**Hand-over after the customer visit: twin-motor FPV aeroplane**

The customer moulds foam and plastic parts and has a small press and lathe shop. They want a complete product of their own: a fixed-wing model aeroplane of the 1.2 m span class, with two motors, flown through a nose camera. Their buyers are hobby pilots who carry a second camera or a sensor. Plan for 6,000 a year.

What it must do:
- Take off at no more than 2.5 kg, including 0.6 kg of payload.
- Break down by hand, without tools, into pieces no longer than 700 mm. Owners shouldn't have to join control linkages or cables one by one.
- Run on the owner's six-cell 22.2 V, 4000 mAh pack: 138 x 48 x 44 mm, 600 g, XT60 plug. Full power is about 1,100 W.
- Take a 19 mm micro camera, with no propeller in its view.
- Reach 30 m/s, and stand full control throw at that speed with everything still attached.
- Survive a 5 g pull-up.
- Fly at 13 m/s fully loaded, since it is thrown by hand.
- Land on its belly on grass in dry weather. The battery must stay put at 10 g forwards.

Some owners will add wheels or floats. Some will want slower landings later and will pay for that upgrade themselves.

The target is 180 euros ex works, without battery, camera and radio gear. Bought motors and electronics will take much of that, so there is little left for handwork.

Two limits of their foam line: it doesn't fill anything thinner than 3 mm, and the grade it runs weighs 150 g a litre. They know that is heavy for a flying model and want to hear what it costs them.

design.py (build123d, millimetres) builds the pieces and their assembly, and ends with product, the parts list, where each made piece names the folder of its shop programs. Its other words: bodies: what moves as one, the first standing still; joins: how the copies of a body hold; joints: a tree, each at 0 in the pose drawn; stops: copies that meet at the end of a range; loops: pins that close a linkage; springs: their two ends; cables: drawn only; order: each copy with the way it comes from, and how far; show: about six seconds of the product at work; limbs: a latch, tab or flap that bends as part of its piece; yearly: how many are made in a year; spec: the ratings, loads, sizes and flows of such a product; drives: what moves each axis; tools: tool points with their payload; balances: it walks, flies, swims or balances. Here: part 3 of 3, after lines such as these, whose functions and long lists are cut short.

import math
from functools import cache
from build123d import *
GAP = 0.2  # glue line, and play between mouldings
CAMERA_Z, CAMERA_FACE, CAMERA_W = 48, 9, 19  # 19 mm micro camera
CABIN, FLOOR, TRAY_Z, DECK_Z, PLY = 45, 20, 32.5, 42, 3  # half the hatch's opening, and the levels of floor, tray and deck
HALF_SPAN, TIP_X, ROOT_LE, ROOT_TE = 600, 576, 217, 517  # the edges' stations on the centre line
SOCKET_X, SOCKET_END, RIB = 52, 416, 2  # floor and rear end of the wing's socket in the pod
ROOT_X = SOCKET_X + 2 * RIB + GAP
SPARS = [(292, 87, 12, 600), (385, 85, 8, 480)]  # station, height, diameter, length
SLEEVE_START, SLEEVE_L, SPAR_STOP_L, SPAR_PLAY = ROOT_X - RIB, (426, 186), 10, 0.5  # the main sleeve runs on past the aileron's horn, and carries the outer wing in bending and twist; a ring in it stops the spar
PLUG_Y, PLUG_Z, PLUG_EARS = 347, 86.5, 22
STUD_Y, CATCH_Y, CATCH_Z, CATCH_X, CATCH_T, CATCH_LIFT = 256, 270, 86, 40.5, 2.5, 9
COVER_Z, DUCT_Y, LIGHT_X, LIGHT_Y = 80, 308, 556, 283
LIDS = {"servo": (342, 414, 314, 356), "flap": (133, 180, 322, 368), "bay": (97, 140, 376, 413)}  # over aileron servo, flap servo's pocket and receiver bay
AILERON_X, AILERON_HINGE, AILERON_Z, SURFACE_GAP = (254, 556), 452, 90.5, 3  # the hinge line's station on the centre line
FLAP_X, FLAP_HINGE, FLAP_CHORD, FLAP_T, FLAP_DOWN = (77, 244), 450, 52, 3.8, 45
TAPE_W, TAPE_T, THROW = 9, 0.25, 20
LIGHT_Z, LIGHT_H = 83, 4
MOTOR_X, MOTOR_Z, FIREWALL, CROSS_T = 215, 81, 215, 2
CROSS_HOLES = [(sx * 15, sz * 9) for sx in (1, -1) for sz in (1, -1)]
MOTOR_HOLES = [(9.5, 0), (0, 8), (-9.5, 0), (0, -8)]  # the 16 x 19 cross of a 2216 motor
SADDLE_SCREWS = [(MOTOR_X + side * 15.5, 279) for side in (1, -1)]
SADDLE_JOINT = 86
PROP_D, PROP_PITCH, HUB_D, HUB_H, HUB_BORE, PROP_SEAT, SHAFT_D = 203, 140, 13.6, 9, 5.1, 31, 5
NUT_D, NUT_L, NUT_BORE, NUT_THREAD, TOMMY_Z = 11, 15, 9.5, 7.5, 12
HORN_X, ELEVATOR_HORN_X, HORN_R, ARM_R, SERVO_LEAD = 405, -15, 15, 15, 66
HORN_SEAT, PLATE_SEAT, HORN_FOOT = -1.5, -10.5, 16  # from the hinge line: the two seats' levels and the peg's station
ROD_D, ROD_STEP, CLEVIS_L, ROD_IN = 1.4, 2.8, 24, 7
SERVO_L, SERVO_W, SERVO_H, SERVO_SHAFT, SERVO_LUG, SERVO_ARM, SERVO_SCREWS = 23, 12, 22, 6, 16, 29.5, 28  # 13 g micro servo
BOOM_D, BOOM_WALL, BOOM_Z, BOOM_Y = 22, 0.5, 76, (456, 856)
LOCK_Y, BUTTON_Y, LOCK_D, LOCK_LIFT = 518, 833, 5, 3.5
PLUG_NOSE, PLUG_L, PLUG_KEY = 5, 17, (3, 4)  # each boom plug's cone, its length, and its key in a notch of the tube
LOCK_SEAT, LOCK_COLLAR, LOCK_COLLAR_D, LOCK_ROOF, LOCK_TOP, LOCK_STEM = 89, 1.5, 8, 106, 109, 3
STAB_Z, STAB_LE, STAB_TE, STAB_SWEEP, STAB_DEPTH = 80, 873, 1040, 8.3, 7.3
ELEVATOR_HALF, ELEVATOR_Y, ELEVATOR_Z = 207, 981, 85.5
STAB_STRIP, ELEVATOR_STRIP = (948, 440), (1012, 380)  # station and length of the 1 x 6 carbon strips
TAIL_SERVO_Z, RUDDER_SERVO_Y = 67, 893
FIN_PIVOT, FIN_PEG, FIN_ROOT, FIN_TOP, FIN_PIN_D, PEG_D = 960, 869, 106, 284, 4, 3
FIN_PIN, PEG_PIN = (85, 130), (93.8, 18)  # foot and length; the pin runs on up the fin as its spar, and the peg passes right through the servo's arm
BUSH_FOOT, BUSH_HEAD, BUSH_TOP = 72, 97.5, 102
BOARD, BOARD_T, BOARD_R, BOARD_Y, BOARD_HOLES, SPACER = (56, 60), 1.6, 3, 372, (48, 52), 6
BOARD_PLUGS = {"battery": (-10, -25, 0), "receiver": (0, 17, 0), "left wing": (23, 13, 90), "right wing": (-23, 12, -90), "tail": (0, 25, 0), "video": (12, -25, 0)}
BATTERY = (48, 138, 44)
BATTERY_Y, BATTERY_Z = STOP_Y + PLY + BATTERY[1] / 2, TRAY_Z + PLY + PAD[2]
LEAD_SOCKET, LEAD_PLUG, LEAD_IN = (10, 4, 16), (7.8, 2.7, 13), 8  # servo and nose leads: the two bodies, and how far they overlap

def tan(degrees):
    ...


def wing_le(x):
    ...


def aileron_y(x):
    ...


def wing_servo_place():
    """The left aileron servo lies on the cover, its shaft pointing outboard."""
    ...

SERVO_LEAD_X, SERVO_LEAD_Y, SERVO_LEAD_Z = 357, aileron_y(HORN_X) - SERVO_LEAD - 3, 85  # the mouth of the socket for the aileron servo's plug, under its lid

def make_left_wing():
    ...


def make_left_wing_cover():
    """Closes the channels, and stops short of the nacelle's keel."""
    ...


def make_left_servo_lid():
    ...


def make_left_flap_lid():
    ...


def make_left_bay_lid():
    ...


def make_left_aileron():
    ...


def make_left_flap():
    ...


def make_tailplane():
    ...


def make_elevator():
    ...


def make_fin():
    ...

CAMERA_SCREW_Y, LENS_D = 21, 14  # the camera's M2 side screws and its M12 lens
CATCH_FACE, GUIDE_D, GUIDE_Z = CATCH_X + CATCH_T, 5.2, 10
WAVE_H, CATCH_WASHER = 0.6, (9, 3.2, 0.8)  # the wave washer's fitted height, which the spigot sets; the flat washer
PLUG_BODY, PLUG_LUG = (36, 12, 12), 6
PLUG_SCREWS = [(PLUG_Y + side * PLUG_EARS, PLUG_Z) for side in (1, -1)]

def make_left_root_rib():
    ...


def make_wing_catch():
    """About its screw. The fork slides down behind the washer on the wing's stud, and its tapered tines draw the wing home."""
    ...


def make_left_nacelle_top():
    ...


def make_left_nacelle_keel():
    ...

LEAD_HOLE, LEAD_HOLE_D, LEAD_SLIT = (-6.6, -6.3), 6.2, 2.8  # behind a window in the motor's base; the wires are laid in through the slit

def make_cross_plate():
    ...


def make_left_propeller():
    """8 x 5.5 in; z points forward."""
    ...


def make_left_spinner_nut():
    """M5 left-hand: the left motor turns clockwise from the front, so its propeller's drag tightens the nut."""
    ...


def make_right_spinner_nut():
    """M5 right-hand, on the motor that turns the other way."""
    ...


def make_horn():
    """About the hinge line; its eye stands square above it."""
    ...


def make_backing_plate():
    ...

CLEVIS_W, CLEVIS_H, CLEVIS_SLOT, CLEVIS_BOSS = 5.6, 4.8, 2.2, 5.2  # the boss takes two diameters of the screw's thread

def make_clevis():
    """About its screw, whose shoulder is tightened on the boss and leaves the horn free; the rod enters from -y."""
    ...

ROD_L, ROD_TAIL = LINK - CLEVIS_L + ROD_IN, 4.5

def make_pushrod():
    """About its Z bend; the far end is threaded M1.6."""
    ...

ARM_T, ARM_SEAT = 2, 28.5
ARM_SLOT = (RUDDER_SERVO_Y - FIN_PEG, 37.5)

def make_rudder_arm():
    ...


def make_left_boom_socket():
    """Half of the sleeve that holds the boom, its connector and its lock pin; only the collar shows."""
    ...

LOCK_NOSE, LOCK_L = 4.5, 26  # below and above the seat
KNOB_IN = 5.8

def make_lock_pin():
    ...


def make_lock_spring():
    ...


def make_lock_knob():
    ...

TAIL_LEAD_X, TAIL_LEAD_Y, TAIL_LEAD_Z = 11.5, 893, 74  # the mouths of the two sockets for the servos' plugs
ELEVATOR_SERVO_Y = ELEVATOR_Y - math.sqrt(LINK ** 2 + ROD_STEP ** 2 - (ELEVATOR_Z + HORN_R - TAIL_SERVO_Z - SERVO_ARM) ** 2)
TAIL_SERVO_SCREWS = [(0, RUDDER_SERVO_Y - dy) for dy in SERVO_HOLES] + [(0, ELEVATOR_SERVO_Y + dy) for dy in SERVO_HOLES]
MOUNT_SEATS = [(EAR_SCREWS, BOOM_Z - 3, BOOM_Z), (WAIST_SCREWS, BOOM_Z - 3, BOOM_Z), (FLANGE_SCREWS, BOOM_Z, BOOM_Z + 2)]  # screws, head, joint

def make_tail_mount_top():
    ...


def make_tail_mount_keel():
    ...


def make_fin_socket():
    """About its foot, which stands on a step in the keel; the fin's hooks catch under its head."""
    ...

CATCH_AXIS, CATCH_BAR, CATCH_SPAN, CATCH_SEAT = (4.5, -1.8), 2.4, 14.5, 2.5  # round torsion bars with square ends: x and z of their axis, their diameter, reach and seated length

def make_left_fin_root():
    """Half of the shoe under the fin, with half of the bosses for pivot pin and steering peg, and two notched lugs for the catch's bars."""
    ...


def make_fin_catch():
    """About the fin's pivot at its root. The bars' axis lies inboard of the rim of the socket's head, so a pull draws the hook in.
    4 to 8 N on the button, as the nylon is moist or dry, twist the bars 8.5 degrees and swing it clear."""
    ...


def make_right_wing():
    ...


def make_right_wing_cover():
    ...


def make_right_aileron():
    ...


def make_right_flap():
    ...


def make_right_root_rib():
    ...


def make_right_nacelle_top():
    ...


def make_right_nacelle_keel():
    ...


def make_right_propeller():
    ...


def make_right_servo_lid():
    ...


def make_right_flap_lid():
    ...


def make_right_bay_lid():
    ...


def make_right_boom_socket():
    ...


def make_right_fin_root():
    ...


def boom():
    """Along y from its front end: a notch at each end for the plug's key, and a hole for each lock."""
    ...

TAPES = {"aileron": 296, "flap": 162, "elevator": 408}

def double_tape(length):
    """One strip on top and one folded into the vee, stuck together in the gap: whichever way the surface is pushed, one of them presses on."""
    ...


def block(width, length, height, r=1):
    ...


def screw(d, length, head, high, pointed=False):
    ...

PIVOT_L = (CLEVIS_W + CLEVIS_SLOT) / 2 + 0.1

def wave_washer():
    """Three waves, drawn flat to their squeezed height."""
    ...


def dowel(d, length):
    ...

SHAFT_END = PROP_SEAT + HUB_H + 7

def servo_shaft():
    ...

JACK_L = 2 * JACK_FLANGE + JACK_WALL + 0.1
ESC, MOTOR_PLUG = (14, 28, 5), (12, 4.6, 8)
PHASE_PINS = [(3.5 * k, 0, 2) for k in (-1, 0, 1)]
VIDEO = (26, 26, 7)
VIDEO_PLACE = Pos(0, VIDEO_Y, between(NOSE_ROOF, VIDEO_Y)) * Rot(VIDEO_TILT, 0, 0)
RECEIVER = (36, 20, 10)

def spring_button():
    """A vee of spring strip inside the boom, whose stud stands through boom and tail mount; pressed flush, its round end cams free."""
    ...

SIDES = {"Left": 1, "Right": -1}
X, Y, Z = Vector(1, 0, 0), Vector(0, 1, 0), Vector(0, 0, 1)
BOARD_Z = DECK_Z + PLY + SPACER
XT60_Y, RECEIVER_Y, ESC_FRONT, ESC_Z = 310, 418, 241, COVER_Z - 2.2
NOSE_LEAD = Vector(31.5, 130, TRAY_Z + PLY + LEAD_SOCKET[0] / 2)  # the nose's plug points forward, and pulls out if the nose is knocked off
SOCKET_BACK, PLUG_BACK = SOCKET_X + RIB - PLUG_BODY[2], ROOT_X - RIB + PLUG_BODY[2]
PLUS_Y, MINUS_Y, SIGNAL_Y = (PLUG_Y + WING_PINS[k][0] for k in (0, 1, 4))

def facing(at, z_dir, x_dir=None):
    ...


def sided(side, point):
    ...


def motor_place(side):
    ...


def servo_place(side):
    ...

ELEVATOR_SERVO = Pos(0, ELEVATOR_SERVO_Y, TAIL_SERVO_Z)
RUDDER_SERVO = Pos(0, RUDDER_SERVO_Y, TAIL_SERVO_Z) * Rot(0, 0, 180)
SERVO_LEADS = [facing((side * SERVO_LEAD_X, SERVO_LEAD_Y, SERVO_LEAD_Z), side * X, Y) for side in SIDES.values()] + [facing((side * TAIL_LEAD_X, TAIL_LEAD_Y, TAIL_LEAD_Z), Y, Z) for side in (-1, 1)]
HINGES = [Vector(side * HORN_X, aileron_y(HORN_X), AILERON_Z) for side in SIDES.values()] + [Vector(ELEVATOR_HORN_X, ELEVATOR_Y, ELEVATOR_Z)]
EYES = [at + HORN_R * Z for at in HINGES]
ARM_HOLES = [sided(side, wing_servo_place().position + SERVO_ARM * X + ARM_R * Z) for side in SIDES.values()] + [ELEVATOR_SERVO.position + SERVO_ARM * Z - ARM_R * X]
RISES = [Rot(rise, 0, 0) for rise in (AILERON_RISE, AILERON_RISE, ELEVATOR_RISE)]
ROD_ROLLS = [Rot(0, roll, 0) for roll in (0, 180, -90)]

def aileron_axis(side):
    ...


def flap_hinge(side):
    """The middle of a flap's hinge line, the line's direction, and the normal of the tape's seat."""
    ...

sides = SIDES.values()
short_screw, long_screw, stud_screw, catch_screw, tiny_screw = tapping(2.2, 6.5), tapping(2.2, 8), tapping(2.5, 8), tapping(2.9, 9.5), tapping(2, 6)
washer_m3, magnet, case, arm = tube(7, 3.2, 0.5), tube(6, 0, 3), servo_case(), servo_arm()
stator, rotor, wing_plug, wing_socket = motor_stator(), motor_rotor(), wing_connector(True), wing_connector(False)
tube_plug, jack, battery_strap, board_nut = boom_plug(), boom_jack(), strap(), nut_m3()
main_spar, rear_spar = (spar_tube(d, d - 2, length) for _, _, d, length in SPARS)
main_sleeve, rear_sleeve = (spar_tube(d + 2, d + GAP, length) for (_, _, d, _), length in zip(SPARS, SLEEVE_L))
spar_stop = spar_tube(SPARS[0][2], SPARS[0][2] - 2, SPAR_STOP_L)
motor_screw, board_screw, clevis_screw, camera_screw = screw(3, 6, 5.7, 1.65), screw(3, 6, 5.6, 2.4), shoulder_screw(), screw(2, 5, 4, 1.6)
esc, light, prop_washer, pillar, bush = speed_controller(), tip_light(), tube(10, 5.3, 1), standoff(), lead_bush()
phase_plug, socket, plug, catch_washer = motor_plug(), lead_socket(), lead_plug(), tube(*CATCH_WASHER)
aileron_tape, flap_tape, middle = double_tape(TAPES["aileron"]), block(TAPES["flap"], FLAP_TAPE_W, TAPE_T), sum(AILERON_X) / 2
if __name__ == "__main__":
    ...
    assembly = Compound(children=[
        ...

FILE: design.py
        *[Pos(x, CATCH_Y, CATCH_Z) * make_wing_catch() for x in (CATCH_X, -CATCH_FACE)],  # Wing catch
        *[facing((s * CATCH_X, CATCH_Y, CATCH_Z), -s * X) * wave_washer() for s in sides],  # Wave washer
        *[facing((s * (CATCH_X - WAVE_H), CATCH_Y, CATCH_Z), -s * X) * catch_washer for s in sides],  # Catch washer
        *[facing((s * (CATCH_X - WAVE_H - CATCH_WASHER[2]), CATCH_Y, CATCH_Z), -s * X) * catch_screw for s in sides],  # Catch screw
        facing((-SPARS[0][3] / 2, *SPARS[0][:2]), X) * main_spar,  # Main spar-1
        facing((-SPARS[1][3] / 2, *SPARS[1][:2]), X) * rear_spar,  # Rear spar-1
        Pos() * make_left_wing(),  # Left wing-1

        Pos() * make_right_wing(),  # Right wing-1
        Pos() * make_left_wing_cover(),  # Left wing cover-1
        Pos() * make_right_wing_cover(),  # Right wing cover-1
        Pos() * make_left_servo_lid(),  # Left servo lid-1
        Pos() * make_right_servo_lid(),  # Right servo lid-1
        Pos() * make_left_flap_lid(),  # Left flap lid-1
        Pos() * make_right_flap_lid(),  # Right flap lid-1
        Pos() * make_left_bay_lid(),  # Left bay lid-1
        Pos() * make_right_bay_lid(),  # Right bay lid-1
        *[facing((s * SLEEVE_START, *SPARS[0][:2]), s * X) * main_sleeve for s in sides],  # Main sleeve
        *[facing((s * SLEEVE_START, *SPARS[1][:2]), s * X) * rear_sleeve for s in sides],  # Rear sleeve
        *[facing((s * (SPARS[0][3] / 2 + SPAR_PLAY), *SPARS[0][:2]), s * X) * spar_stop for s in sides],  # Spar stop
        Pos() * make_left_root_rib(),  # Left root rib-1
        Pos() * make_right_root_rib(),  # Right root rib-1
        *[facing((s * (ROOT_X - RIB), PLUG_Y, PLUG_Z), s * X, Y) * wing_plug for s in sides],  # Wing plug
        *[facing((s * (ROOT_X - RIB + PLUG_LUG + 2), *at), s * X) * short_screw for s in sides for at in PLUG_SCREWS],  # Plug screw
        *[facing((s * (CATCH_X - GAP), STUD_Y, CATCH_Z), -s * X) * washer_m3 for s in sides],  # Stud washer
        *[facing((s * (CATCH_X - GAP - 0.5), STUD_Y, CATCH_Z), -s * X) * stud_screw for s in sides],  # Stud screw
        *[Pos(0, 0, LIGHT_Z) * Rot(0, turn, 0) * light for turn in (0, 180)],  # Tip light
        Pos() * make_left_nacelle_top(),  # Left nacelle top-1
        Pos() * make_right_nacelle_top(),  # Right nacelle top-1
        Pos() * make_left_nacelle_keel(),  # Left nacelle keel-1
        Pos() * make_right_nacelle_keel(),  # Right nacelle keel-1
        *[facing((s * x, y, SADDLE_JOINT - 2), -Z) * long_screw for s in sides for x, y in SADDLE_SCREWS],  # Nacelle screw
        *[facing((s * MOTOR_X, ESC_FRONT, COVER_Z - ESC[2] / 2), Y, X) * esc for s in sides],  # Speed controller
        *[facing((s * MOTOR_X, ESC_FRONT, COVER_Z - ESC[2] / 2), -Y, X) * phase_plug for s in sides],  # Motor plug
        *[motor_place(s) * Pos(0, 0, -CROSS_T) * make_cross_plate() for s in sides],  # Cross plate
        *[motor_place(s) * Pos(*LEAD_HOLE) * bush for s in sides],  # Lead bush
        *[motor_place(s) * Pos(*at) * long_screw for s in sides for at in CROSS_HOLES],  # Cross screw
        motor_place(1) * stator,  # Left motor stator-1
        motor_place(-1) * stator,  # Right motor stator-1
        motor_place(1) * rotor,  # Left motor rotor-1
        motor_place(-1) * rotor,  # Right motor rotor-1
        *[motor_place(s) * facing((*at, -CROSS_T), -Z) * motor_screw for s in sides for at in MOTOR_HOLES],  # Motor screw
        motor_place(1) * Pos(0, 0, PROP_SEAT) * make_left_propeller(),  # Left propeller-1
        motor_place(-1) * Pos(0, 0, PROP_SEAT) * make_right_propeller(),  # Right propeller-1
        *[motor_place(s) * Pos(0, 0, PROP_SEAT + HUB_H) * prop_washer for s in sides],  # Propeller washer
        motor_place(1) * Pos(0, 0, PROP_SEAT + HUB_H + 1) * make_left_spinner_nut(),  # Left spinner nut-1
        motor_place(-1) * Pos(0, 0, PROP_SEAT + HUB_H + 1) * make_right_spinner_nut(),  # Right spinner nut-1
        Pos() * make_left_aileron(),  # Left aileron-1
        Pos() * make_right_aileron(),  # Right aileron-1
        *[facing((s * middle, aileron_y(middle), AILERON_Z), Z, aileron_axis(s)) * aileron_tape for s in sides],  # Aileron tape
        Pos() * make_left_flap(),  # Left flap-1
        Pos() * make_right_flap(),  # Right flap-1
        *[facing(at, -up, along) * flap_tape for at, along, up in map(flap_hinge, sides)],  # Flap tape
        *[place * case for place in (servo_place(1), servo_place(-1), ELEVATOR_SERVO, RUDDER_SERVO)],  # Servo
        *[place * Rot(0, 0, turn) * arm for place, turn in ((servo_place(1), 180), (servo_place(-1), 0), (ELEVATOR_SERVO, 180))],  # Servo arm
        *[place * socket for place in SERVO_LEADS],  # Servo socket
        *[place * plug for place in SERVO_LEADS],  # Servo plug
        *[Pos(at) * make_horn() for at in HINGES],  # Horn
        *[Pos(at + Vector(0, HORN_FOOT, PLATE_SEAT - 1.5)) * make_backing_plate() for at in HINGES],  # Backing plate
        *[facing(at + Vector(0, HORN_FOOT, PLATE_SEAT - 1.5), -Z) * tiny_screw for at in HINGES],  # Horn screw
        *[Pos(at) * rise * roll * make_pushrod() for at, rise, roll in zip(ARM_HOLES, RISES, ROD_ROLLS)],  # Pushrod
        *[Pos(at) * rise * Rot(0, 180 * (at.X < 0), 0) * make_clevis() for at, rise in zip(EYES, RISES)],  # Clevis
        *[Pos(at) * Rot(0, math.copysign(90, at.X), 0) * Pos(0, 0, PIVOT_L - CLEVIS_SLOT / 2) * clevis_screw for at in EYES],  # Clevis screw
        Pos() * make_left_boom_socket(),  # Left boom socket-1
        Pos() * make_right_boom_socket(),  # Right boom socket-1
        Pos(0, LOCK_Y, LOCK_SEAT) * make_lock_pin(),  # Lock pin-1
        Pos(0, LOCK_Y, LOCK_SEAT + LOCK_COLLAR) * make_lock_spring(),  # Lock spring-1
        Pos(0, LOCK_Y, LOCK_SEAT + LOCK_L - KNOB_IN) * make_lock_knob(),  # Lock knob-1
        Pos(0, BOOM_Y[0] + PLUG_NOSE, BOOM_Z) * boom(),  # Boom-1
        *[facing((0, y, BOOM_Z), way * Y, X) * tube_plug for y, way in zip(BOOM_Y, (1, -1))],  # Boom plug
        *[facing((0, y - way * 0.1, BOOM_Z), -way * Y, X) * jack for y, way in zip(BOOM_Y, (1, -1))],  # Boom jack
        Pos(0, BUTTON_Y, BOOM_Z) * spring_button(),  # Spring button-1
        Pos() * make_tail_mount_top(),  # Tail mount top-1
        Pos() * make_tail_mount_keel(),  # Tail mount keel-1
        *[facing((*at, head), -Z) * long_screw for screws, head, _ in MOUNT_SEATS for at in screws],  # Mount screw
        *[Pos(*at, TAIL_SERVO_Z + SERVO_LUG + 2) * tiny_screw for at in TAIL_SERVO_SCREWS],  # Servo screw
        Pos() * make_tailplane(),  # Tailplane-1
        Pos(0, STAB_STRIP[0], STAB_Z - 5) * block(STAB_STRIP[1], 1, 6, 0.2),  # Tailplane strip-1
        Pos() * make_elevator(),  # Elevator-1
        Pos(0, ELEVATOR_STRIP[0], STAB_Z - 4) * block(ELEVATOR_STRIP[1], 1, 5, 0.2),  # Elevator strip-1
        Pos(0, ELEVATOR_Y, ELEVATOR_Z) * double_tape(TAPES["elevator"]),  # Elevator tape-1
        RUDDER_SERVO * servo_shaft(),  # Servo shaft-1
        Pos(0, RUDDER_SERVO_Y, TAIL_SERVO_Z + ARM_SEAT) * make_rudder_arm(),  # Rudder arm-1
        Pos(0, RUDDER_SERVO_Y, TAIL_SERVO_Z + ARM_SEAT + ARM_T) * screw(2.5, 5, 6.5, 1.6),  # Arm screw-1
        Pos(0, FIN_PIVOT, BUSH_FOOT) * make_fin_socket(),  # Fin socket-1
        Pos() * make_fin(),  # Fin-1
        Pos() * make_left_fin_root(),  # Left fin root-1
        Pos() * make_right_fin_root(),  # Right fin root-1
        *[Pos(0, FIN_PIVOT, FIN_ROOT) * Rot(0, 0, turn) * make_fin_catch() for turn in (0, 180)],  # Fin catch
        Pos(0, FIN_PIVOT, FIN_PIN[0]) * dowel(FIN_PIN_D, FIN_PIN[1]),  # Fin pin-1
        Pos(0, FIN_PEG, PEG_PIN[0]) * dowel(PEG_D, PEG_PIN[1]),  # Fin peg-1
    ])


# ---------------------------------------------------------------- the product

GREY, BLACK = "#48494b plastic", "#232426 plastic"
SERVO = "digital metal-gear micro servo 13 g, 5 V 1 A, 0.3 N m, 0.12 s/60 deg"
FIN_ARM, FIN_BASE = FIN_PIVOT - FIN_PEG, FIN_PIVOT - RUDDER_SERVO_Y
# With the 8 x 5.5 propeller a motor draws 21 A from a charged pack of 25.2 V, and gives 0.26 N m; at its controller's limit, 0.3.
MOTORS = {hand: f"brushless outrunner motor 2216, 750 rpm/V, 25.2 V 25 A, two ball bearings, M5 {hand.lower()}-hand shaft" for hand in SIDES}
TAIL_SHIFT = FIN_BASE * math.cos(math.radians(THROW))
# The slotted arm gears the fin down 3.8 times in the middle, where it is slowest, and 1.9 times at full throw, where it is weakest.
TAIL_GEARING = FIN_ARM / ARM_SLOT[0], FIN_ARM * (FIN_ARM - TAIL_SHIFT) / (FIN_ARM ** 2 + FIN_BASE ** 2 - 2 * FIN_ARM * TAIL_SHIFT)


def made(names, material, finish, **more):
    return {name: {"folder": name.lower().replace(" ", "_"), "material": material, "finish": finish, **more} for name in names}


def handed(*names):
    return [f"{hand} {name}" for name in names for hand in SIDES]


def unit(name, grams, finish=BLACK, material="ABS", **more):
    return {"bought": name, "grams": grams, "finish": finish, "material": material, **more}


def carbon(name, grams):
    return unit(name, grams, "#3c3d3f plastic", "carbon fibre")


def standard(name, finish="blackened steel"):
    return {"bought": name, "finish": finish}


def thread(d, pitch, start, end, male=False, **more):
    return {"male": male, "d": d, "pitch": pitch, "from": list(start), "to": list(end), **more}


def copies(name, *numbers):
    return [f"{name}-{k}" for k in numbers]


def batch(name, k, count):
    """The k-th set of that many copies."""
    return copies(name, *range((k - 1) * count + 1, k * count + 1))


def put(names, way, travel=40, **more):
    return {"put": [names] if isinstance(names, str) else names, "from": list(way), "travel": travel, **more}


def start(*names):
    return {"put": list(names)}


def group(name, *steps):
    return {"group": name, "steps": list(steps)}


def glue(one, *others):
    return [[one, other, "glue"] for other in others]


def hinge(name, on, at, axis, swing=None, **more):
    return {"name": name, "type": "hinge", "on": on, "moves": name, "at": list(at), "axis": list(axis), **({"range": list(swing)} if swing else {}), **more}


def slide(name, at, lift, **more):
    return {"name": name, "type": "slide", "on": "airframe", "moves": name, "at": list(at), "axis": [0, 0, 1], "range": [0, lift], **more}


def lead(d, colour, *corners, side=1):
    """A cable on the airframe along straight runs, bent to three and a third diameters at each corner."""
    corners = [sided(side, corner) for corner in corners]
    runs = [(b - a).normalized() for a, b in zip(corners, corners[1:])]
    way = [(corners[0], runs[0])]
    for corner, before, after in zip(corners[1:], runs, runs[1:]):
        reach = d * 10 / 3 * tan(before.get_angle(after) / 2)
        way += [(corner - before * reach, before), (corner + after * reach, after)]
    way.append((corners[-1], runs[-1]))
    return {"d": d, "finish": f"{colour} rubber", "through": [["airframe", list(at), list(heading)] for at, heading in way]}


def ribbon(colours, across, *corners, side=1):
    """A flat lead of 26 AWG wires that lie side by side."""
    return [lead(1.1, colour, *(Vector(corner) + across * 1.1 * (k - (len(colours) - 1) / 2) for corner in corners), side=side) for k, colour in enumerate(colours)]


def board_plug(name, aside=0, height=BOARD_Z + BOARD_T + 5.7):
    x, y, _ = BOARD_PLUGS[name]
    return x + aside, BOARD_Y + y, height


pieces = {
    **made(["Pod tub", "Pod top", "Nose", "Front hatch", "Rear hatch", "Tailplane", "Elevator", "Fin", *handed("wing", "wing cover", "aileron", "flap", "servo lid", "flap lid", "bay lid")], "foam", GREY),  # EPP of 35 g a litre
    **made(["Camera plate", "Belly plate"], "ABS", GREY),
    **made(["Front vent", "Rear vent", "Handle plate", "Lock knob", "Tail mount top", "Tail mount keel", *handed("pod plate", "root rib", "boom socket", "fin root")], "ABS", BLACK),
    **made(["Horn"], "PA6-GF30", BLACK),
    **made(["Backing plate", "Wing catch", "Fin catch"], "PA6", BLACK),
    **made(["Hatch handle"], "acetal (POM)", BLACK),
    **made(handed("nacelle top", "nacelle keel", "propeller"), "PA6-GF30", "#343537 plastic"),
    **made(["Clevis"], "PA6-GF30", BLACK, threads=[thread(2, 0.4, (-CLEVIS_SLOT / 2, 0, 0), (-CLEVIS_BOSS, 0, 0)), thread(1.6, 0.35, (0, -CLEVIS_L, 0), (0, ROD_IN + 1.5 - CLEVIS_L, 0))]),
    **made(["Battery tray", "Battery stop", "Deck"], "plywood", "plywood"),
    **made(["Cross plate"], "aluminium 5052-H32", "#471c20 anodised aluminium"),
    **made(["Rudder arm"], "aluminium 5052-H32", "#b3202a anodised aluminium"),
    **{name: row for hand in SIDES for name, row in made([f"{hand} spinner nut"], "aluminium 6061-T6", "#30343a anodised aluminium", threads=[thread(SHAFT_D, 0.8, (0, 0, 0), (0, 0, NUT_THREAD), hand=hand.lower())]).items()},
    **made(["Lock pin"], "aluminium 6061-T6", "aluminium"),
    **made(["Fin socket"], "aluminium 6061-T6", "#30343a anodised aluminium"),
    **made(["Lock spring"], "stainless steel 304", "stainless steel"),
    **made(["Pushrod"], "stainless spring steel 301", "stainless steel", threads=[thread(1.6, 0.35, (ROD_STEP, ROD_L - ROD_IN - 1, 0), (ROD_STEP, ROD_L, 0), True)]),
    **made(["Hub board"], "FR4", "green"),
    "Main spar": carbon("carbon tube 12 x 10 x 600", 32),
    "Rear spar": carbon("carbon tube 8 x 6 x 480", 16),
    "Main sleeve": carbon("carbon tube 14 x 12.2 x 426", 24.5),
    "Rear sleeve": carbon("carbon tube 10 x 8.2 x 186", 7.5),
    "Spar stop": carbon("carbon tube 12 x 10 x 10", 0.5),
    "Boom": carbon("roll-wrapped carbon tube 22 x 21 x 390, drilled and notched by its maker", 20),
    "Fin pin": carbon("ground carbon rod 4 h8 x 130", 2.6),
    "Tailplane strip": carbon("carbon strip 6 x 1 x 440", 4),
    "Elevator strip": carbon("carbon strip 5 x 1 x 380", 3),
    **{f"{hand} motor stator": unit(motor, 40, "#2c2f33 paint", "steel", threads=[thread(3, 0.5, (*at, 0), (*at, 4.5)) for at in MOTOR_HOLES]) for hand, motor in MOTORS.items()},
    **{f"{hand} motor rotor": unit(motor, 28, "#3a3f46 paint", "steel", threads=[thread(SHAFT_D, 0.8, (0, 0, PROP_SEAT + 5), (0, 0, SHAFT_END), True, hand=hand.lower())]) for hand, motor in MOTORS.items()},
    "Motor plug": unit("motor plug, 3 bullet pins 2 mm, 25 A", 1.5, material="PA6"),
    "Speed controller": unit("brushless speed controller 6S 30 A, current limited to 25 A, with low-voltage cut-off and motor socket", 9),
    "Servo": unit(SERVO, 11.5),
    "Servo arm": unit(SERVO, 1.5, "white plastic", "PA6"),
    "Servo shaft": unit(SERVO, 1.5, "brass", "brass", threads=[thread(2.5, 0.45, (0, 0, ARM_SEAT + ARM_T - 0.2), (0, 0, ARM_SEAT - 4.5))]),
    "Battery": unit("lithium polymer battery 6S 22.2 V 4000 mAh 30C with balance lead", 600, "#2f8fd0 plastic"),
    "Battery strap": unit("hook-and-loop strap 20 x 250", 4, "black fabric", "fabric", flexible=True),
    "Battery pad": unit("self-adhesive hook-and-loop tape 40 x 240", 4, "black fabric", "fabric", flexible=True),
    "Aileron tape": unit("glass-fibre hinge tape, two strips of 296", 1.5, GREY, "fabric", flexible=True),
    "Elevator tape": unit("glass-fibre hinge tape, two strips of 408", 2, GREY, "fabric", flexible=True),
    "Flap tape": unit("glass-fibre hinge tape 20 x 162", 0.7, GREY, "fabric", flexible=True),
    "Battery plug": unit("XT60 female connector 60 A", 4, "yellow plastic", "PA6"),
    "Battery socket": unit("XT60 male connector 60 A", 4, "yellow plastic", "PA6"),
    "Wing plug": unit("keyed plug, 2 power pins 30 A and 8 signal pins", 6, material="PA6"),
    "Wing socket": unit("keyed socket, 2 power pins 30 A and 8 signal pins", 6, material="PA6"),
    "Servo socket": unit("keyed servo socket, 3 pins 3 A", 0.6, material="PA6"),
    "Servo plug": unit("keyed servo plug, 3 pins 3 A", 0.4, material="PA6"),
    "Nose socket": unit("keyed pull-out socket, 2 pins 3 A", 0.6, "red plastic", "PA6"),
    "Nose plug": unit("keyed pull-out plug, 2 pins 3 A", 0.4, "red plastic", "PA6"),
    "Boom plug": unit("keyed plug for 21 mm tube, 6 shrouded pins 3 A", 4, material="PA6-GF30"),
    "Boom jack": unit("keyed panel socket, 6 floating contacts 3 A", 3, material="PA6-GF30"),
    "Receiver": unit("radio receiver 2.4 GHz, 6 PWM channels, two whisker aerials, 5 V 0.1 A", 10),
    "Camera": unit("micro FPV camera 19 mm, 5 V 0.2 A", 9, "#3c3d3f plastic", threads=[thread(2, 0.4, (s * CAMERA_W / 2, CAMERA_SCREW_Y, 0), (s * (CAMERA_W / 2 - 4), CAMERA_SCREW_Y, 0)) for s in (1, -1)]),
    "Video transmitter": unit("video transmitter 5.8 GHz with whip aerial, 7 to 26 V 0.25 A, 5 V output for the camera", 14),
    "Tip light": unit("self-adhesive COB LED strip 4 x 2 x 95, 5 V 0.3 W", 1, "#ecd92a plastic", "PET"),  # a film with a silicone bead on its outer face; lit, the left is red and the right green
    "Spring button": unit("tube spring button, 5 mm stud", 2, "blackened steel", "spring steel", flexible=True),
    "Wave washer": unit("wave spring washer 9 x 5.4 x 0.1, free height 0.95, 12 N at 0.6", 0.1, "blackened steel", "spring steel", flexible=True),
    "Catch washer": unit("large washer ISO 7093 M3, 9 x 3.2 x 0.8", 0.35, "blackened steel", "steel"),
    "Propeller washer": unit("serrated lock washer DIN 6798 A M5", 0.4, "steel", "spring steel"),
    "Board standoff": unit("hexagon standoff M3 x 6, male and female, 5 across flats", 1.1, "brass", "brass", threads=[thread(3, 0.5, (0, 0, 0), (0, 0, -6), True), thread(3, 0.5, (0, 0, SPACER), (0, 0, SPACER - 5))]),
    "Lead bush": unit("split nylon shoulder bush 6 x 5.2 x 2", 0.1, material="PA6"),
    "Magnet": standard("MAGNET 6x3", "nickel"),
    # Board nuts, motor screws, clevis screws and the arm screw go in with medium threadlocker
    "Board screw": standard("ISO7045 M3x6"),
    "Board nut": standard("ISO4032 M3"),
    "Motor screw": standard("ISO7380 M3x6"),
    "Camera screw": standard("ISO7045 M2x5"),
    "Clevis screw": unit("shoulder screw M2 x 4, shoulder 2.5 x 4", 0.35, "blackened steel", "steel", threads=[thread(2, 0.4, (0, 0, -PIVOT_L), (0, 0, -8), True)]),
    "Arm screw": unit("flanged button screw M2.5 x 5", 0.4, "blackened steel", "steel", threads=[thread(2.5, 0.45, (0, 0, 0), (0, 0, -5), True)]),
    **{name: standard("TAPPING 2x6") for name in ("Horn screw", "Servo screw")},
    **{name: standard("TAPPING 2.2x6.5") for name in ("Socket screw", "Plug screw")},
    **{name: standard("TAPPING 2.2x8") for name in ("Nacelle screw", "Cross screw", "Mount screw")},
    "Stud screw": standard("TAPPING 2.5x8"),
    "Catch screw": standard("TAPPING 2.9x9.5"),
    "Stud washer": standard("ISO7089 M3"),
    "Fin peg": standard("ISO2338 3x18", "steel"),
}

bodies = {
    "airframe": ["Pod tub-1"],
    "rudder": ["Fin-1", "Left fin root-1", "Right fin root-1", "Fin catch-1", "Fin catch-2", "Fin pin-1", "Fin peg-1"],
    "rudder servo": ["Servo shaft-1", "Rudder arm-1", "Arm screw-1"],
    "boom lock": ["Lock pin-1", "Lock knob-1"],
}
joints = [
    hinge("rudder", "airframe", (0, FIN_PIVOT, BUSH_TOP), Z, (-THROW, THROW)),
    hinge("rudder servo", "airframe", RUDDER_SERVO.position + ARM_SEAT * Z, Z),
    slide("boom lock", (0, LOCK_Y, LOCK_SEAT), LOCK_LIFT),
]
stops = [{"joint": "boom lock", "at": at, "between": ["Lock pin-1", "Left boom socket-1"]} for at in (0, LOCK_LIFT)]
loops = [{"between": ["rudder servo", "rudder"], "type": "slot", "along": [0, 1, 0], "at": [0, FIN_PEG, TAIL_SERVO_Z + ARM_SEAT + 1], "axis": [0, 0, 1]}]
drives = [{"joint": "rudder", "by": ["Servo-4", "Servo shaft-1"], "rated": round(0.2 * TAIL_GEARING[1], 2), "peak": round(0.3 * TAIL_GEARING[1], 2), "speed": round(500 / TAIL_GEARING[0])}]
joins = [
    *glue("Pod tub-1", "Pod top-1", "Belly plate-1", "Battery tray-1", "Deck-1", "Left boom socket-1", "Right boom socket-1", "Magnet-1", "Magnet-2"),
    *glue("Pod top-1", "Rear vent-1", "Left boom socket-1", "Right boom socket-1"),
    *glue("Battery tray-1", "Battery stop-1", "Battery pad-1", "Nose socket-1"),
    *glue("Deck-1", "Receiver-1", "Battery socket-1"),  # receiver, video transmitter and speed controllers lie on double-sided tape
    ["Camera-1", "Nose-1", "press"],
    *glue("Nose-1", "Front vent-1", "Video transmitter-1", "Magnet-3", "Magnet-4"),
    *glue("Left boom socket-1", "Right boom socket-1", "Boom jack-1"),
    *glue("Boom-1", "Boom plug-1", "Boom plug-2"),
    *glue("Lock pin-1", "Lock knob-1"),
    *glue("Tail mount keel-1", "Boom jack-2", "Servo socket-3", "Servo socket-4", "Fin socket-1"),
    *glue("Tail mount top-1", "Fin socket-1"),
    *glue("Tailplane-1", "Tailplane strip-1", "Elevator tape-1"),
    *glue("Elevator-1", "Elevator strip-1", "Elevator tape-1"),
    *glue("Left fin root-1", "Right fin root-1", "Fin-1", "Fin pin-1", "Fin peg-1", "Fin catch-1"),
    *glue("Right fin root-1", "Fin-1", "Fin catch-2"),
    ["Magnet-1", "Magnet-3", "magnet"], ["Magnet-2", "Magnet-4", "magnet"],
    ["Hatch handle-1", "Handle plate-1", "snap"], ["Hatch handle-1", "Main spar-1", "snap"],
    ["Spring button-1", "Boom-1", "snap"], ["Spring button-1", "Tail mount top-1", "snap"],
    # The plugs' slit contacts spring
    ["Battery plug-1", "Battery socket-1", "press"], ["Nose plug-1", "Nose socket-1", "press"],
    *([f"Servo plug-{k}", f"Servo socket-{k}", "press"] for k in range(1, 5)),
    *([f"Motor plug-{k}", f"Speed controller-{k}", "press"] for k in (1, 2)),
    *([f"Battery strap-{k}", held, "tie"] for k in (1, 2) for held in ("Battery-1", "Battery tray-1")),  # hook and loop
]
limbs = [
    {"name": f"{hand.lower()} fin catch", "of": f"Fin catch-{k}", "box": [[3, -7.5, -12], [11, 7.5, 18]], "at": [s * CATCH_AXIS[0], FIN_PIVOT, FIN_ROOT + CATCH_AXIS[1]], "axis": [0, -s, 0], "range": [0, 11]}
    for k, (hand, s) in enumerate(SIDES.items(), 1)
]


def horn_steps(k):
    return [put(f"Horn-{k}", Z, 20), put(f"Backing plate-{k}", -Z, 15), put(f"Horn screw-{k}", -Z, 15)]


def rod_steps(k):
    return [put(f"Clevis-{k}", Z, 15), put(f"Clevis screw-{k}", math.copysign(1, EYES[k - 1].X) * X, 15), {"put": [f"Pushrod-{k}"], "in_place": "threaded"}]  # hooked into the arm by its Z bend, and the clevis screwed on


SURFACES = [("left aileron", "Left aileron-1", aileron_axis(1), X), ("right aileron", "Right aileron-1", aileron_axis(-1), X), ("elevator", "Elevator-1", X, Z)]
for k, (name, surface, axis, shaft) in enumerate(SURFACES, 1):
    bodies[name] = [surface, f"Horn-{k}", f"Backing plate-{k}", f"Horn screw-{k}"]
    bodies[f"{name} rod"] = [f"Pushrod-{k}", f"Clevis-{k}", f"Clevis screw-{k}"]
    bodies[f"{name} servo"] = [f"Servo arm-{k}"]
    joints += [
        hinge(name, "airframe", HINGES[k - 1] + TAPE_T / 2 * Z, axis, (-THROW, THROW), flexes=f"Aileron tape-{k}" if k < 3 else "Elevator tape-1"),
        hinge(f"{name} servo", "airframe", ARM_HOLES[k - 1] - ARM_R * (Z if k < 3 else -X), shaft),
        {"name": f"{name} rod", "type": "ball", "on": name, "moves": f"{name} rod", "at": list(EYES[k - 1]), "axis": [1, 0, 0]},  # pins at both ends, whose play gives the one degree of lean
    ]
    loops.append({"between": [f"{name} servo", f"{name} rod"], "type": "ball", "at": list(ARM_HOLES[k - 1]), "axis": list(shaft)})
    drives.append({"joint": name, "by": [f"Servo-{k}", f"Servo arm-{k}"], "rated": 0.2, "peak": 0.3, "speed": 500})
bodies["elevator"].append("Elevator strip-1")

plate_steps, wing_steps = [], []
for k, (hand, s) in enumerate(SIDES.items(), 1):
    side, out = hand.lower(), s * X
    wing, cover, rib, plate, flap = (f"{hand} {name}-1" for name in ("wing", "wing cover", "root rib", "pod plate", "flap"))
    lids, motor = [f"{hand} {name} lid-1" for name in LIDS], [f"{hand} motor stator-1", f"{hand} motor rotor-1"]
    bodies[f"{side} propeller"] = [motor[1], f"{hand} propeller-1", f"Propeller washer-{k}", f"{hand} spinner nut-1"]
    bodies[f"{side} flap"] = [flap]
    bodies[f"{side} catch"] = [f"Wing catch-{k}"]
    joints += [
        hinge(f"{side} propeller", "airframe", (motor_place(s) * Pos(0, 0, 13)).position, out.cross(-Z)),
        hinge(f"{side} flap", "airframe", flap_hinge(s)[0], -flap_hinge(s)[1], (0, FLAP_DOWN), flexes=f"Flap tape-{k}", holds_by=[flap, wing]),  # sold without servos: its nibs hold it shut, and nothing holds it open
        slide(f"{side} catch", (s * (CATCH_X + CATCH_T / 2), CATCH_Y, CATCH_Z), CATCH_LIFT, holds_by=[f"Wave washer-{k}", f"Wing catch-{k}"]),
    ]
    stops += [{"joint": f"{side} catch", "at": at, "between": [f"Wing catch-{k}", plate]} for at in (0, CATCH_LIFT)]
    drives.append({"joint": f"{side} propeller", "by": motor, "rated": 0.26, "peak": 0.3, "speed": 96000})
    joins += [
        *glue(plate, "Pod tub-1", "Pod top-1"),
        *glue(wing, cover, rib, f"{hand} nacelle top-1", f"Main sleeve-{k}", f"Rear sleeve-{k}", f"Servo-{k}", f"Servo socket-{k}", f"Tip light-{k}", f"Speed controller-{k}", f"Aileron tape-{k}", f"Flap tape-{k}"),
        *glue(f"Main sleeve-{k}", f"Spar stop-{k}"),
        *glue(f"{hand} aileron-1", f"Aileron tape-{k}"),
        *glue(flap, f"Flap tape-{k}"),
        *glue(f"Cross plate-{k}", f"Lead bush-{k}"),
        *([lid, cover, "press"] for lid in lids),
    ]
    plate_steps += [
        group(f"{side} plate", start(plate), put(f"Wing socket-{k}", -out), put(batch("Socket screw", k, 2), -out), put(f"Wing catch-{k}", -out), put(f"Wave washer-{k}", -out), put(f"Catch washer-{k}", -out), put(f"Catch screw-{k}", -out)),
        put(f"@{side} plate", Z, 80),
    ]
    wing_steps += [
        group(
            f"{side} wing", start(wing),
            group(f"{side} sleeve", start(f"Main sleeve-{k}"), put(f"Spar stop-{k}", out, 190)),
            put(f"@{side} sleeve", -Z), put([f"Rear sleeve-{k}", f"Speed controller-{k}", f"Servo socket-{k}"], -Z), put(f"Tip light-{k}", -Y, 80),  # the loom is laid in as one, while the wing is open
            group(f"{side} rib", start(rib), put(f"Wing plug-{k}", out), put(batch("Plug screw", k, 2), out), put(f"Stud washer-{k}", -out), put(f"Stud screw-{k}", -out)),
            put(f"@{side} rib", -out), put(cover, -Z), put([f"Servo-{k}", f"Servo arm-{k}"], -Z), put(f"Servo plug-{k}", out, path=[[s * (LEAD_IN + 0.5), 0, 0], [0, 0, -40]]), put(lids, -Z),
            put(f"{hand} nacelle top-1", Z),
            group(f"{side} motor", start(*motor), put(f"Cross plate-{k}", Y), put(batch("Motor screw", k, 4), Y), put(f"Lead bush-{k}", Y)),
            put(f"@{side} motor", -Y), put(batch("Cross screw", k, 4)[::2], -Y, 60), put(f"Motor plug-{k}", -Y, path=[[0, -6, 0], [0, 0, -40]]),
            put(f"{hand} nacelle keel-1", -Z), put(batch("Nacelle screw", k, 2), -Z), put(batch("Cross screw", k, 4)[1::2], -Y, 60),
            put(f"Aileron tape-{k}", Y, 110), put(f"{hand} aileron-1", Y, 110), *horn_steps(k), *rod_steps(k),
            put(flap, -Z), put(f"Flap tape-{k}", -Z),
        ),
        put(f"@{side} wing", out, 260, aside={f"Wing catch-{k}": [0, 0, CATCH_LIFT]}),
        put(f"{hand} propeller-1", -Y), put(f"Propeller washer-{k}", -Y), put(f"{hand} spinner nut-1", -Y),
    ]

order = [
    start("Pod tub-1"), put("Belly plate-1", -Z),
    group("tray", start("Battery tray-1"), put(["Battery stop-1", "Battery pad-1", "Nose socket-1"], Z)),
    put("@tray", Z, 90),
    group("deck", start("Deck-1"), put(batch("Board standoff", 1, 4), Z), put(batch("Board nut", 1, 4), -Z), put("Battery socket-1", Z)),
    put("@deck", Z, 70),
    group(
        "boom socket", start("Left boom socket-1"), put("Boom jack-1", -X),
        group("lock", start("Lock pin-1"), put("Lock spring-1", Z), put("Lock knob-1", Z)), put("@lock", -X), put("Right boom socket-1", -X),
    ),
    put("@boom socket", Z), *plate_steps, put(["Magnet-1", "Magnet-2"], Z), put("Receiver-1", Z), put("Pod top-1", Z, 70), put("Rear vent-1", Z),
    put("Hub board-1", Z, 110), put(batch("Board screw", 1, 4), Z, 110),
    group("boom", start("Boom-1"), put("Spring button-1", Y, 70), put("Boom plug-1", -Y), put("Boom plug-2", Y)),
    put("@boom", Y, 130, aside={"Lock pin-1": [0, 0, LOCK_LIFT], "Lock knob-1": [0, 0, LOCK_LIFT]}),
    group(
        "tail", start("Tailplane-1"), put("Tailplane strip-1", -Z), put("Tail mount keel-1", -Z), put(["Boom jack-2", "Servo socket-3", "Servo socket-4"], Z), put("Tail mount top-1", Z), put(batch("Mount screw", 1, 6), -Z), put("Fin socket-1", Z),
        *(put(f"Servo plug-{k}", Y, path=[[0, LEAD_IN + 0.5, 0], [s * 7, 0, 0], [0, 0, 40]]) for k, s in ((3, 1), (4, -1))),
        put(["Servo-3", "Servo arm-3"], Z), put(["Servo-4", "Servo shaft-1"], Z), put(batch("Servo screw", 1, 4), Z), put("Rudder arm-1", Z), put("Arm screw-1", Z),
        put("Elevator tape-1", Y, 80), put("Elevator-1", Y, 80), put("Elevator strip-1", -Z), *horn_steps(3), *rod_steps(3),
    ),
    put("@tail", Y, 70),
    group("fin", start("Fin-1"), put("Fin pin-1", -Z, 140), put("Left fin root-1", X), put("Fin peg-1", -X), put("Right fin root-1", -X), put("Fin catch-1", X), put("Fin catch-2", -X)),
    put("@fin", Z),
    put(["Main spar-1", "Rear spar-1"], X, 400), *wing_steps,
    group(
        "nose", start("Nose-1"), put(["Magnet-3", "Magnet-4"], Y), put("Front vent-1", Z), put("Video transmitter-1", -Z, path=[[0, 0, -16], [0, 60, 0]]),
        group("camera", start("Camera plate-1"), put("Camera-1", Y), put("Camera screw-1", X), put("Camera screw-2", -X)), put("@camera", -Y),
    ),
    put("@nose", -Y, 70), put("Nose plug-1", -Y, path=[[0, -LEAD_IN - 1, 0], [0, 0, 110]]),
    put("Battery-1", Z, 130, path=[[0, 80, 0], [0, 0, 130]]), {"put": copies("Battery strap", 1, 2), "in_place": "tied"}, put("Battery plug-1", -Y, 10, path=[[0, -10, 0], [0, -14, 0], [0, 0, 100]]),
    put("Rear hatch-1", (0, -1, 1), 60, turn={"at": [0, 428, 129], "axis": [1, 0, 0], "angle": -25}),
    group("front hatch", start("Front hatch-1"), put("Hatch handle-1", Z, 70), put("Handle plate-1", -Z, 50)),
    put("@front hatch", (0, 1, 1), 70, turn={"at": [0, 101, 117], "axis": [1, 0, 0], "angle": 25}),
]

# Supply. 22.2 V, 25.2 charged: the battery, 42 A at full throttle through the XT60 plug; each speed controller takes 21 A
# (25 at most) by a red and a black 16 AWG wire through the root connector, and drives its motor by three 18 AWG wires and a plug.
# Pulling the XT60 cuts everything. A flight pack has no protection board and its motor leads no fuse, either of which would cut
# the power in the air: the controllers limit the current, and stop the motors at 3.2 V a cell or when the receiver loses its signal.
# An 18 AWG pair feeds the hub board's XT30, with two fuses beside it. 1 A: the video transmitter, through the nose's plug; it makes
# the camera's 5 V itself. 2 A: the converter, 5 V 5 A, of which 4.2 A are used when all stalls: the receiver (eight cores, with six
# channels), each wing (five cores: aileron servo 1 A, throttle input, and the tip light behind a resettable fuse of its own) and the
# tail (four cores through the boom: two servos, 1 A each). Each servo holds its own driver and potentiometer, and has a plug.
XT60_Z, XT60_L, BATTERY_BACK, ESC_BACK = DECK_Z + PLY + 4, 14, BATTERY_Y + BATTERY[1] / 2, ESC_FRONT + ESC[1]
JACK_Y, SERVO_FOOT = (BOOM_Y[0] - 0.1 - JACK_L, BOOM_Y[1] + 0.1 + JACK_L), wing_servo_place().position
PAIR, TRIPLE, PLUG_OUT = ("black", "red"), ("black", "red", "white"), LEAD_PLUG[2] - LEAD_IN
VIDEO_FRONT, VIDEO_SIDE = ((VIDEO_PLACE * Pos(x, y, -VIDEO[2] / 2)).position for x, y in ((0, -VIDEO[1] / 2), (VIDEO[0] / 2, 0)))
cables = [
    # The battery's leads lie along the cabin's sides, and leave the tray free for the payload
    *(lead(4, colour, (14, BATTERY_BACK, 64), (14, BATTERY_BACK + 14, 64), (41, 200, XT60_Z), (41, 270, XT60_Z), (3.6, 282, XT60_Z), (3.6, XT60_Y - XT60_L, XT60_Z), side=s) for colour, s in (("red", 1), ("black", -1))),
    *(lead(2.2, colour, (x, XT60_Y + 11, XT60_Z + 4), (x, XT60_Y + 11, 73), board_plug("battery", x, 73), board_plug("battery", x, 63.3)) for colour, x in (("red", 2.5), ("black", -2.5))),
    lead(3, "grey", board_plug("receiver"), board_plug("receiver", 0, 70), (-15, RECEIVER_Y, 70), (-15, RECEIVER_Y, DECK_Z + PLY + RECEIVER[2])),
    *ribbon(PAIR, -1.8 * X, board_plug("video"), board_plug("video", 0, 66), (38, 325, 62), (43, 290, 56), (43, 180, 56), NOSE_LEAD + 30 * Y, NOSE_LEAD + LEAD_SOCKET[2] * Y),
    *ribbon(PAIR, X, NOSE_LEAD - PLUG_OUT * Y, NOSE_LEAD - 18 * Y, (34, 112, 62), (36, 150, 62), (36, 150, 84), (27.5, 110, 86), (24, VIDEO_SIDE.Y + 6, VIDEO_SIDE.Z - 1), VIDEO_SIDE),  # with slack to lift the nose off
    *ribbon(("black", "red", "yellow"), X, (0, 30, CAMERA_Z + 5), (0, 34.5, CAMERA_Z + 5), (0, 34.5, 82.4), (0, 48, 82.4), VIDEO_FRONT),
    lead(2.4, "grey", board_plug("tail", 0, 59.6), board_plug("tail", 0, BOOM_Z), (0, JACK_Y[0], BOOM_Z)),
    lead(2.4, "grey", (5.5, BOOM_Y[0] + PLUG_L, BOOM_Z), (5.5, BOOM_Y[1] - PLUG_L, BOOM_Z)),
    *ribbon(TRIPLE, Z, *((x, y, TAIL_LEAD_Z) for x, y in ((TAIL_LEAD_X, TAIL_LEAD_Y + PLUG_OUT), (TAIL_LEAD_X, 905), (4.1, 905), (4.1, RUDDER_SERVO_Y + SERVO_SHAFT)))),
    *ribbon(TRIPLE, Z, *((-x, y, TAIL_LEAD_Z) for x, y in ((TAIL_LEAD_X, TAIL_LEAD_Y + PLUG_OUT), (TAIL_LEAD_X, 900), (4.1, 905), (4.1, ELEVATOR_SERVO_Y - SERVO_SHAFT)))),
]
for hand, s in SIDES.items():
    for colour, pole, y, run, esc_x in (("red", 3.6, PLUS_Y, DUCT_Y - 2.5, -4), ("black", -3.6, MINUS_Y, DUCT_Y + 1, 0)):
        x = pole + 1.5 * s
        cables += [
            lead(3, colour, (x, XT60_Y + XT60_L - 0.1, XT60_Z), (x, y, XT60_Z), (x, y, PLUG_Z), (s * SOCKET_BACK, y, PLUG_Z)),
            lead(3, colour, (PLUG_BACK, y, PLUG_Z), (74, y, PLUG_Z), (100, run, 82.5), (172, run, 82.5), (192, run, ESC_Z), (MOTOR_X + esc_x, run, ESC_Z), (MOTOR_X + esc_x, ESC_BACK, ESC_Z), side=s),
        ]
    cables += [
        lead(2.4, "grey", board_plug(f"{hand.lower()} wing"), board_plug(f"{hand.lower()} wing", 0, 70), (s * 23, SIGNAL_Y, PLUG_Z), (s * SOCKET_BACK, SIGNAL_Y, PLUG_Z)),
        lead(1.6, "white", (PLUG_BACK, SIGNAL_Y + 2.5, 84.6), (72, SIGNAL_Y + 2.5, 84.6), (103, DUCT_Y + 4.5, 81.3), (172, DUCT_Y + 4.5, 81.3), (192, DUCT_Y + 4.5, ESC_Z), (MOTOR_X + 4, DUCT_Y + 4.5, ESC_Z), (MOTOR_X + 4, ESC_BACK, ESC_Z), side=s),
        *ribbon(TRIPLE, Z, (PLUG_BACK, SIGNAL_Y + 2.5, 87.8), (72, SIGNAL_Y + 2.5, 87.8), (92, 328, 85), (103, DUCT_Y + 4.5, 84.8), (320, DUCT_Y + 3, 84.8), (320, SERVO_LEAD_Y, SERVO_LEAD_Z), (SERVO_LEAD_X - LEAD_SOCKET[2], SERVO_LEAD_Y, SERVO_LEAD_Z), side=s),
        *ribbon(TRIPLE, Y, *((x, SERVO_LEAD_Y, SERVO_LEAD_Z) for x in (SERVO_LEAD_X + PLUG_OUT, SERVO_FOOT.X)), side=s),
        *ribbon(PAIR, Z, (PLUG_BACK, SIGNAL_Y - 2.5, 87.4), (71, SIGNAL_Y - 2.5, 87.4), (101, DUCT_Y + 1, 86.6), (LIGHT_X, DUCT_Y, LIGHT_Z), (LIGHT_X, wing_le(LIGHT_X) + 1.5, LIGHT_Z), side=s),
        *ribbon(TRIPLE, Z, *((x, y, TAIL_LEAD_Z) for x, y in ((4.5, JACK_Y[1]), (4.5, 868), (TAIL_LEAD_X, 875), (TAIL_LEAD_X, TAIL_LEAD_Y - LEAD_SOCKET[2]))), side=s),
    ]
    for k, (pin, *_) in enumerate(PHASE_PINS, -1):
        back, hole = Vector(s * MOTOR_X + pin, ESC_FRONT - MOTOR_PLUG[2], ESC_Z), motor_place(s) * Pos(*LEAD_HOLE) * Rot(0, 0, -120 * k) * Pos(0, 1.3)
        cables.append(lead(2.2, "black", back, back - 4 * Y, hole.position + 6 * Y, hole.position - 5.9 * Y))

# The fin at full throw and 30 m/s, and the pull that the hatch's clip must hold.
loads = [{"on": "Fin-1", "newtons": 10, "way": [1, 0, 0], "at": [0, 970, 180]}, {"on": "Hatch handle-1", "newtons": 26, "way": [0, 0, 1], "at": [0, SPARS[0][0], 151]}]

product = {
    "name": "Twin-motor FPV aeroplane, 1.2 m span",
    "yearly": 6000,
    "pieces": pieces,
    "bodies": bodies,
    "joins": joins,
    "joints": joints,
    "stops": stops,
    "loops": loops,
    "drives": drives,
    "limbs": limbs,
    "springs": [{"copy": "Lock spring-1", "from": ["boom lock", [0, LOCK_Y, LOCK_SEAT + LOCK_COLLAR]], "to": ["airframe", [0, LOCK_Y, LOCK_ROOF]]}],
    "cables": cables,
    "order": order,
    "balances": True,
    "tools": [{"on": "Battery tray-1", "at": [0, 235, BATTERY_Z], "payload_kg": 0.6}],
    "show": [
        {"move": {"left propeller": 720, "right propeller": 720}, "seconds": 1, "steady": True},
        {"move": {"left propeller": 1620, "right propeller": 1620, "left aileron": THROW, "right aileron": -THROW, "rudder": THROW}, "seconds": 1.2, "steady": True},
        {"move": {"left propeller": 2700, "right propeller": 2700, "left aileron": -THROW, "right aileron": THROW, "rudder": -THROW, "elevator": THROW}, "seconds": 1.5, "steady": True},
        {"move": {"left propeller": 3600, "right propeller": 3600, "left aileron": 0, "right aileron": 0, "rudder": 0, "elevator": -THROW}, "seconds": 1.2, "steady": True},
        {"move": {"left propeller": 4320, "right propeller": 4320, "elevator": 0}, "seconds": 1, "steady": True},
    ],
    "spec": {"size": [2 * HALF_SPAN, 1090, FIN_TOP], "grams": 2500, "volts": 22.2, "watts": 1100, "loads": loads},
}
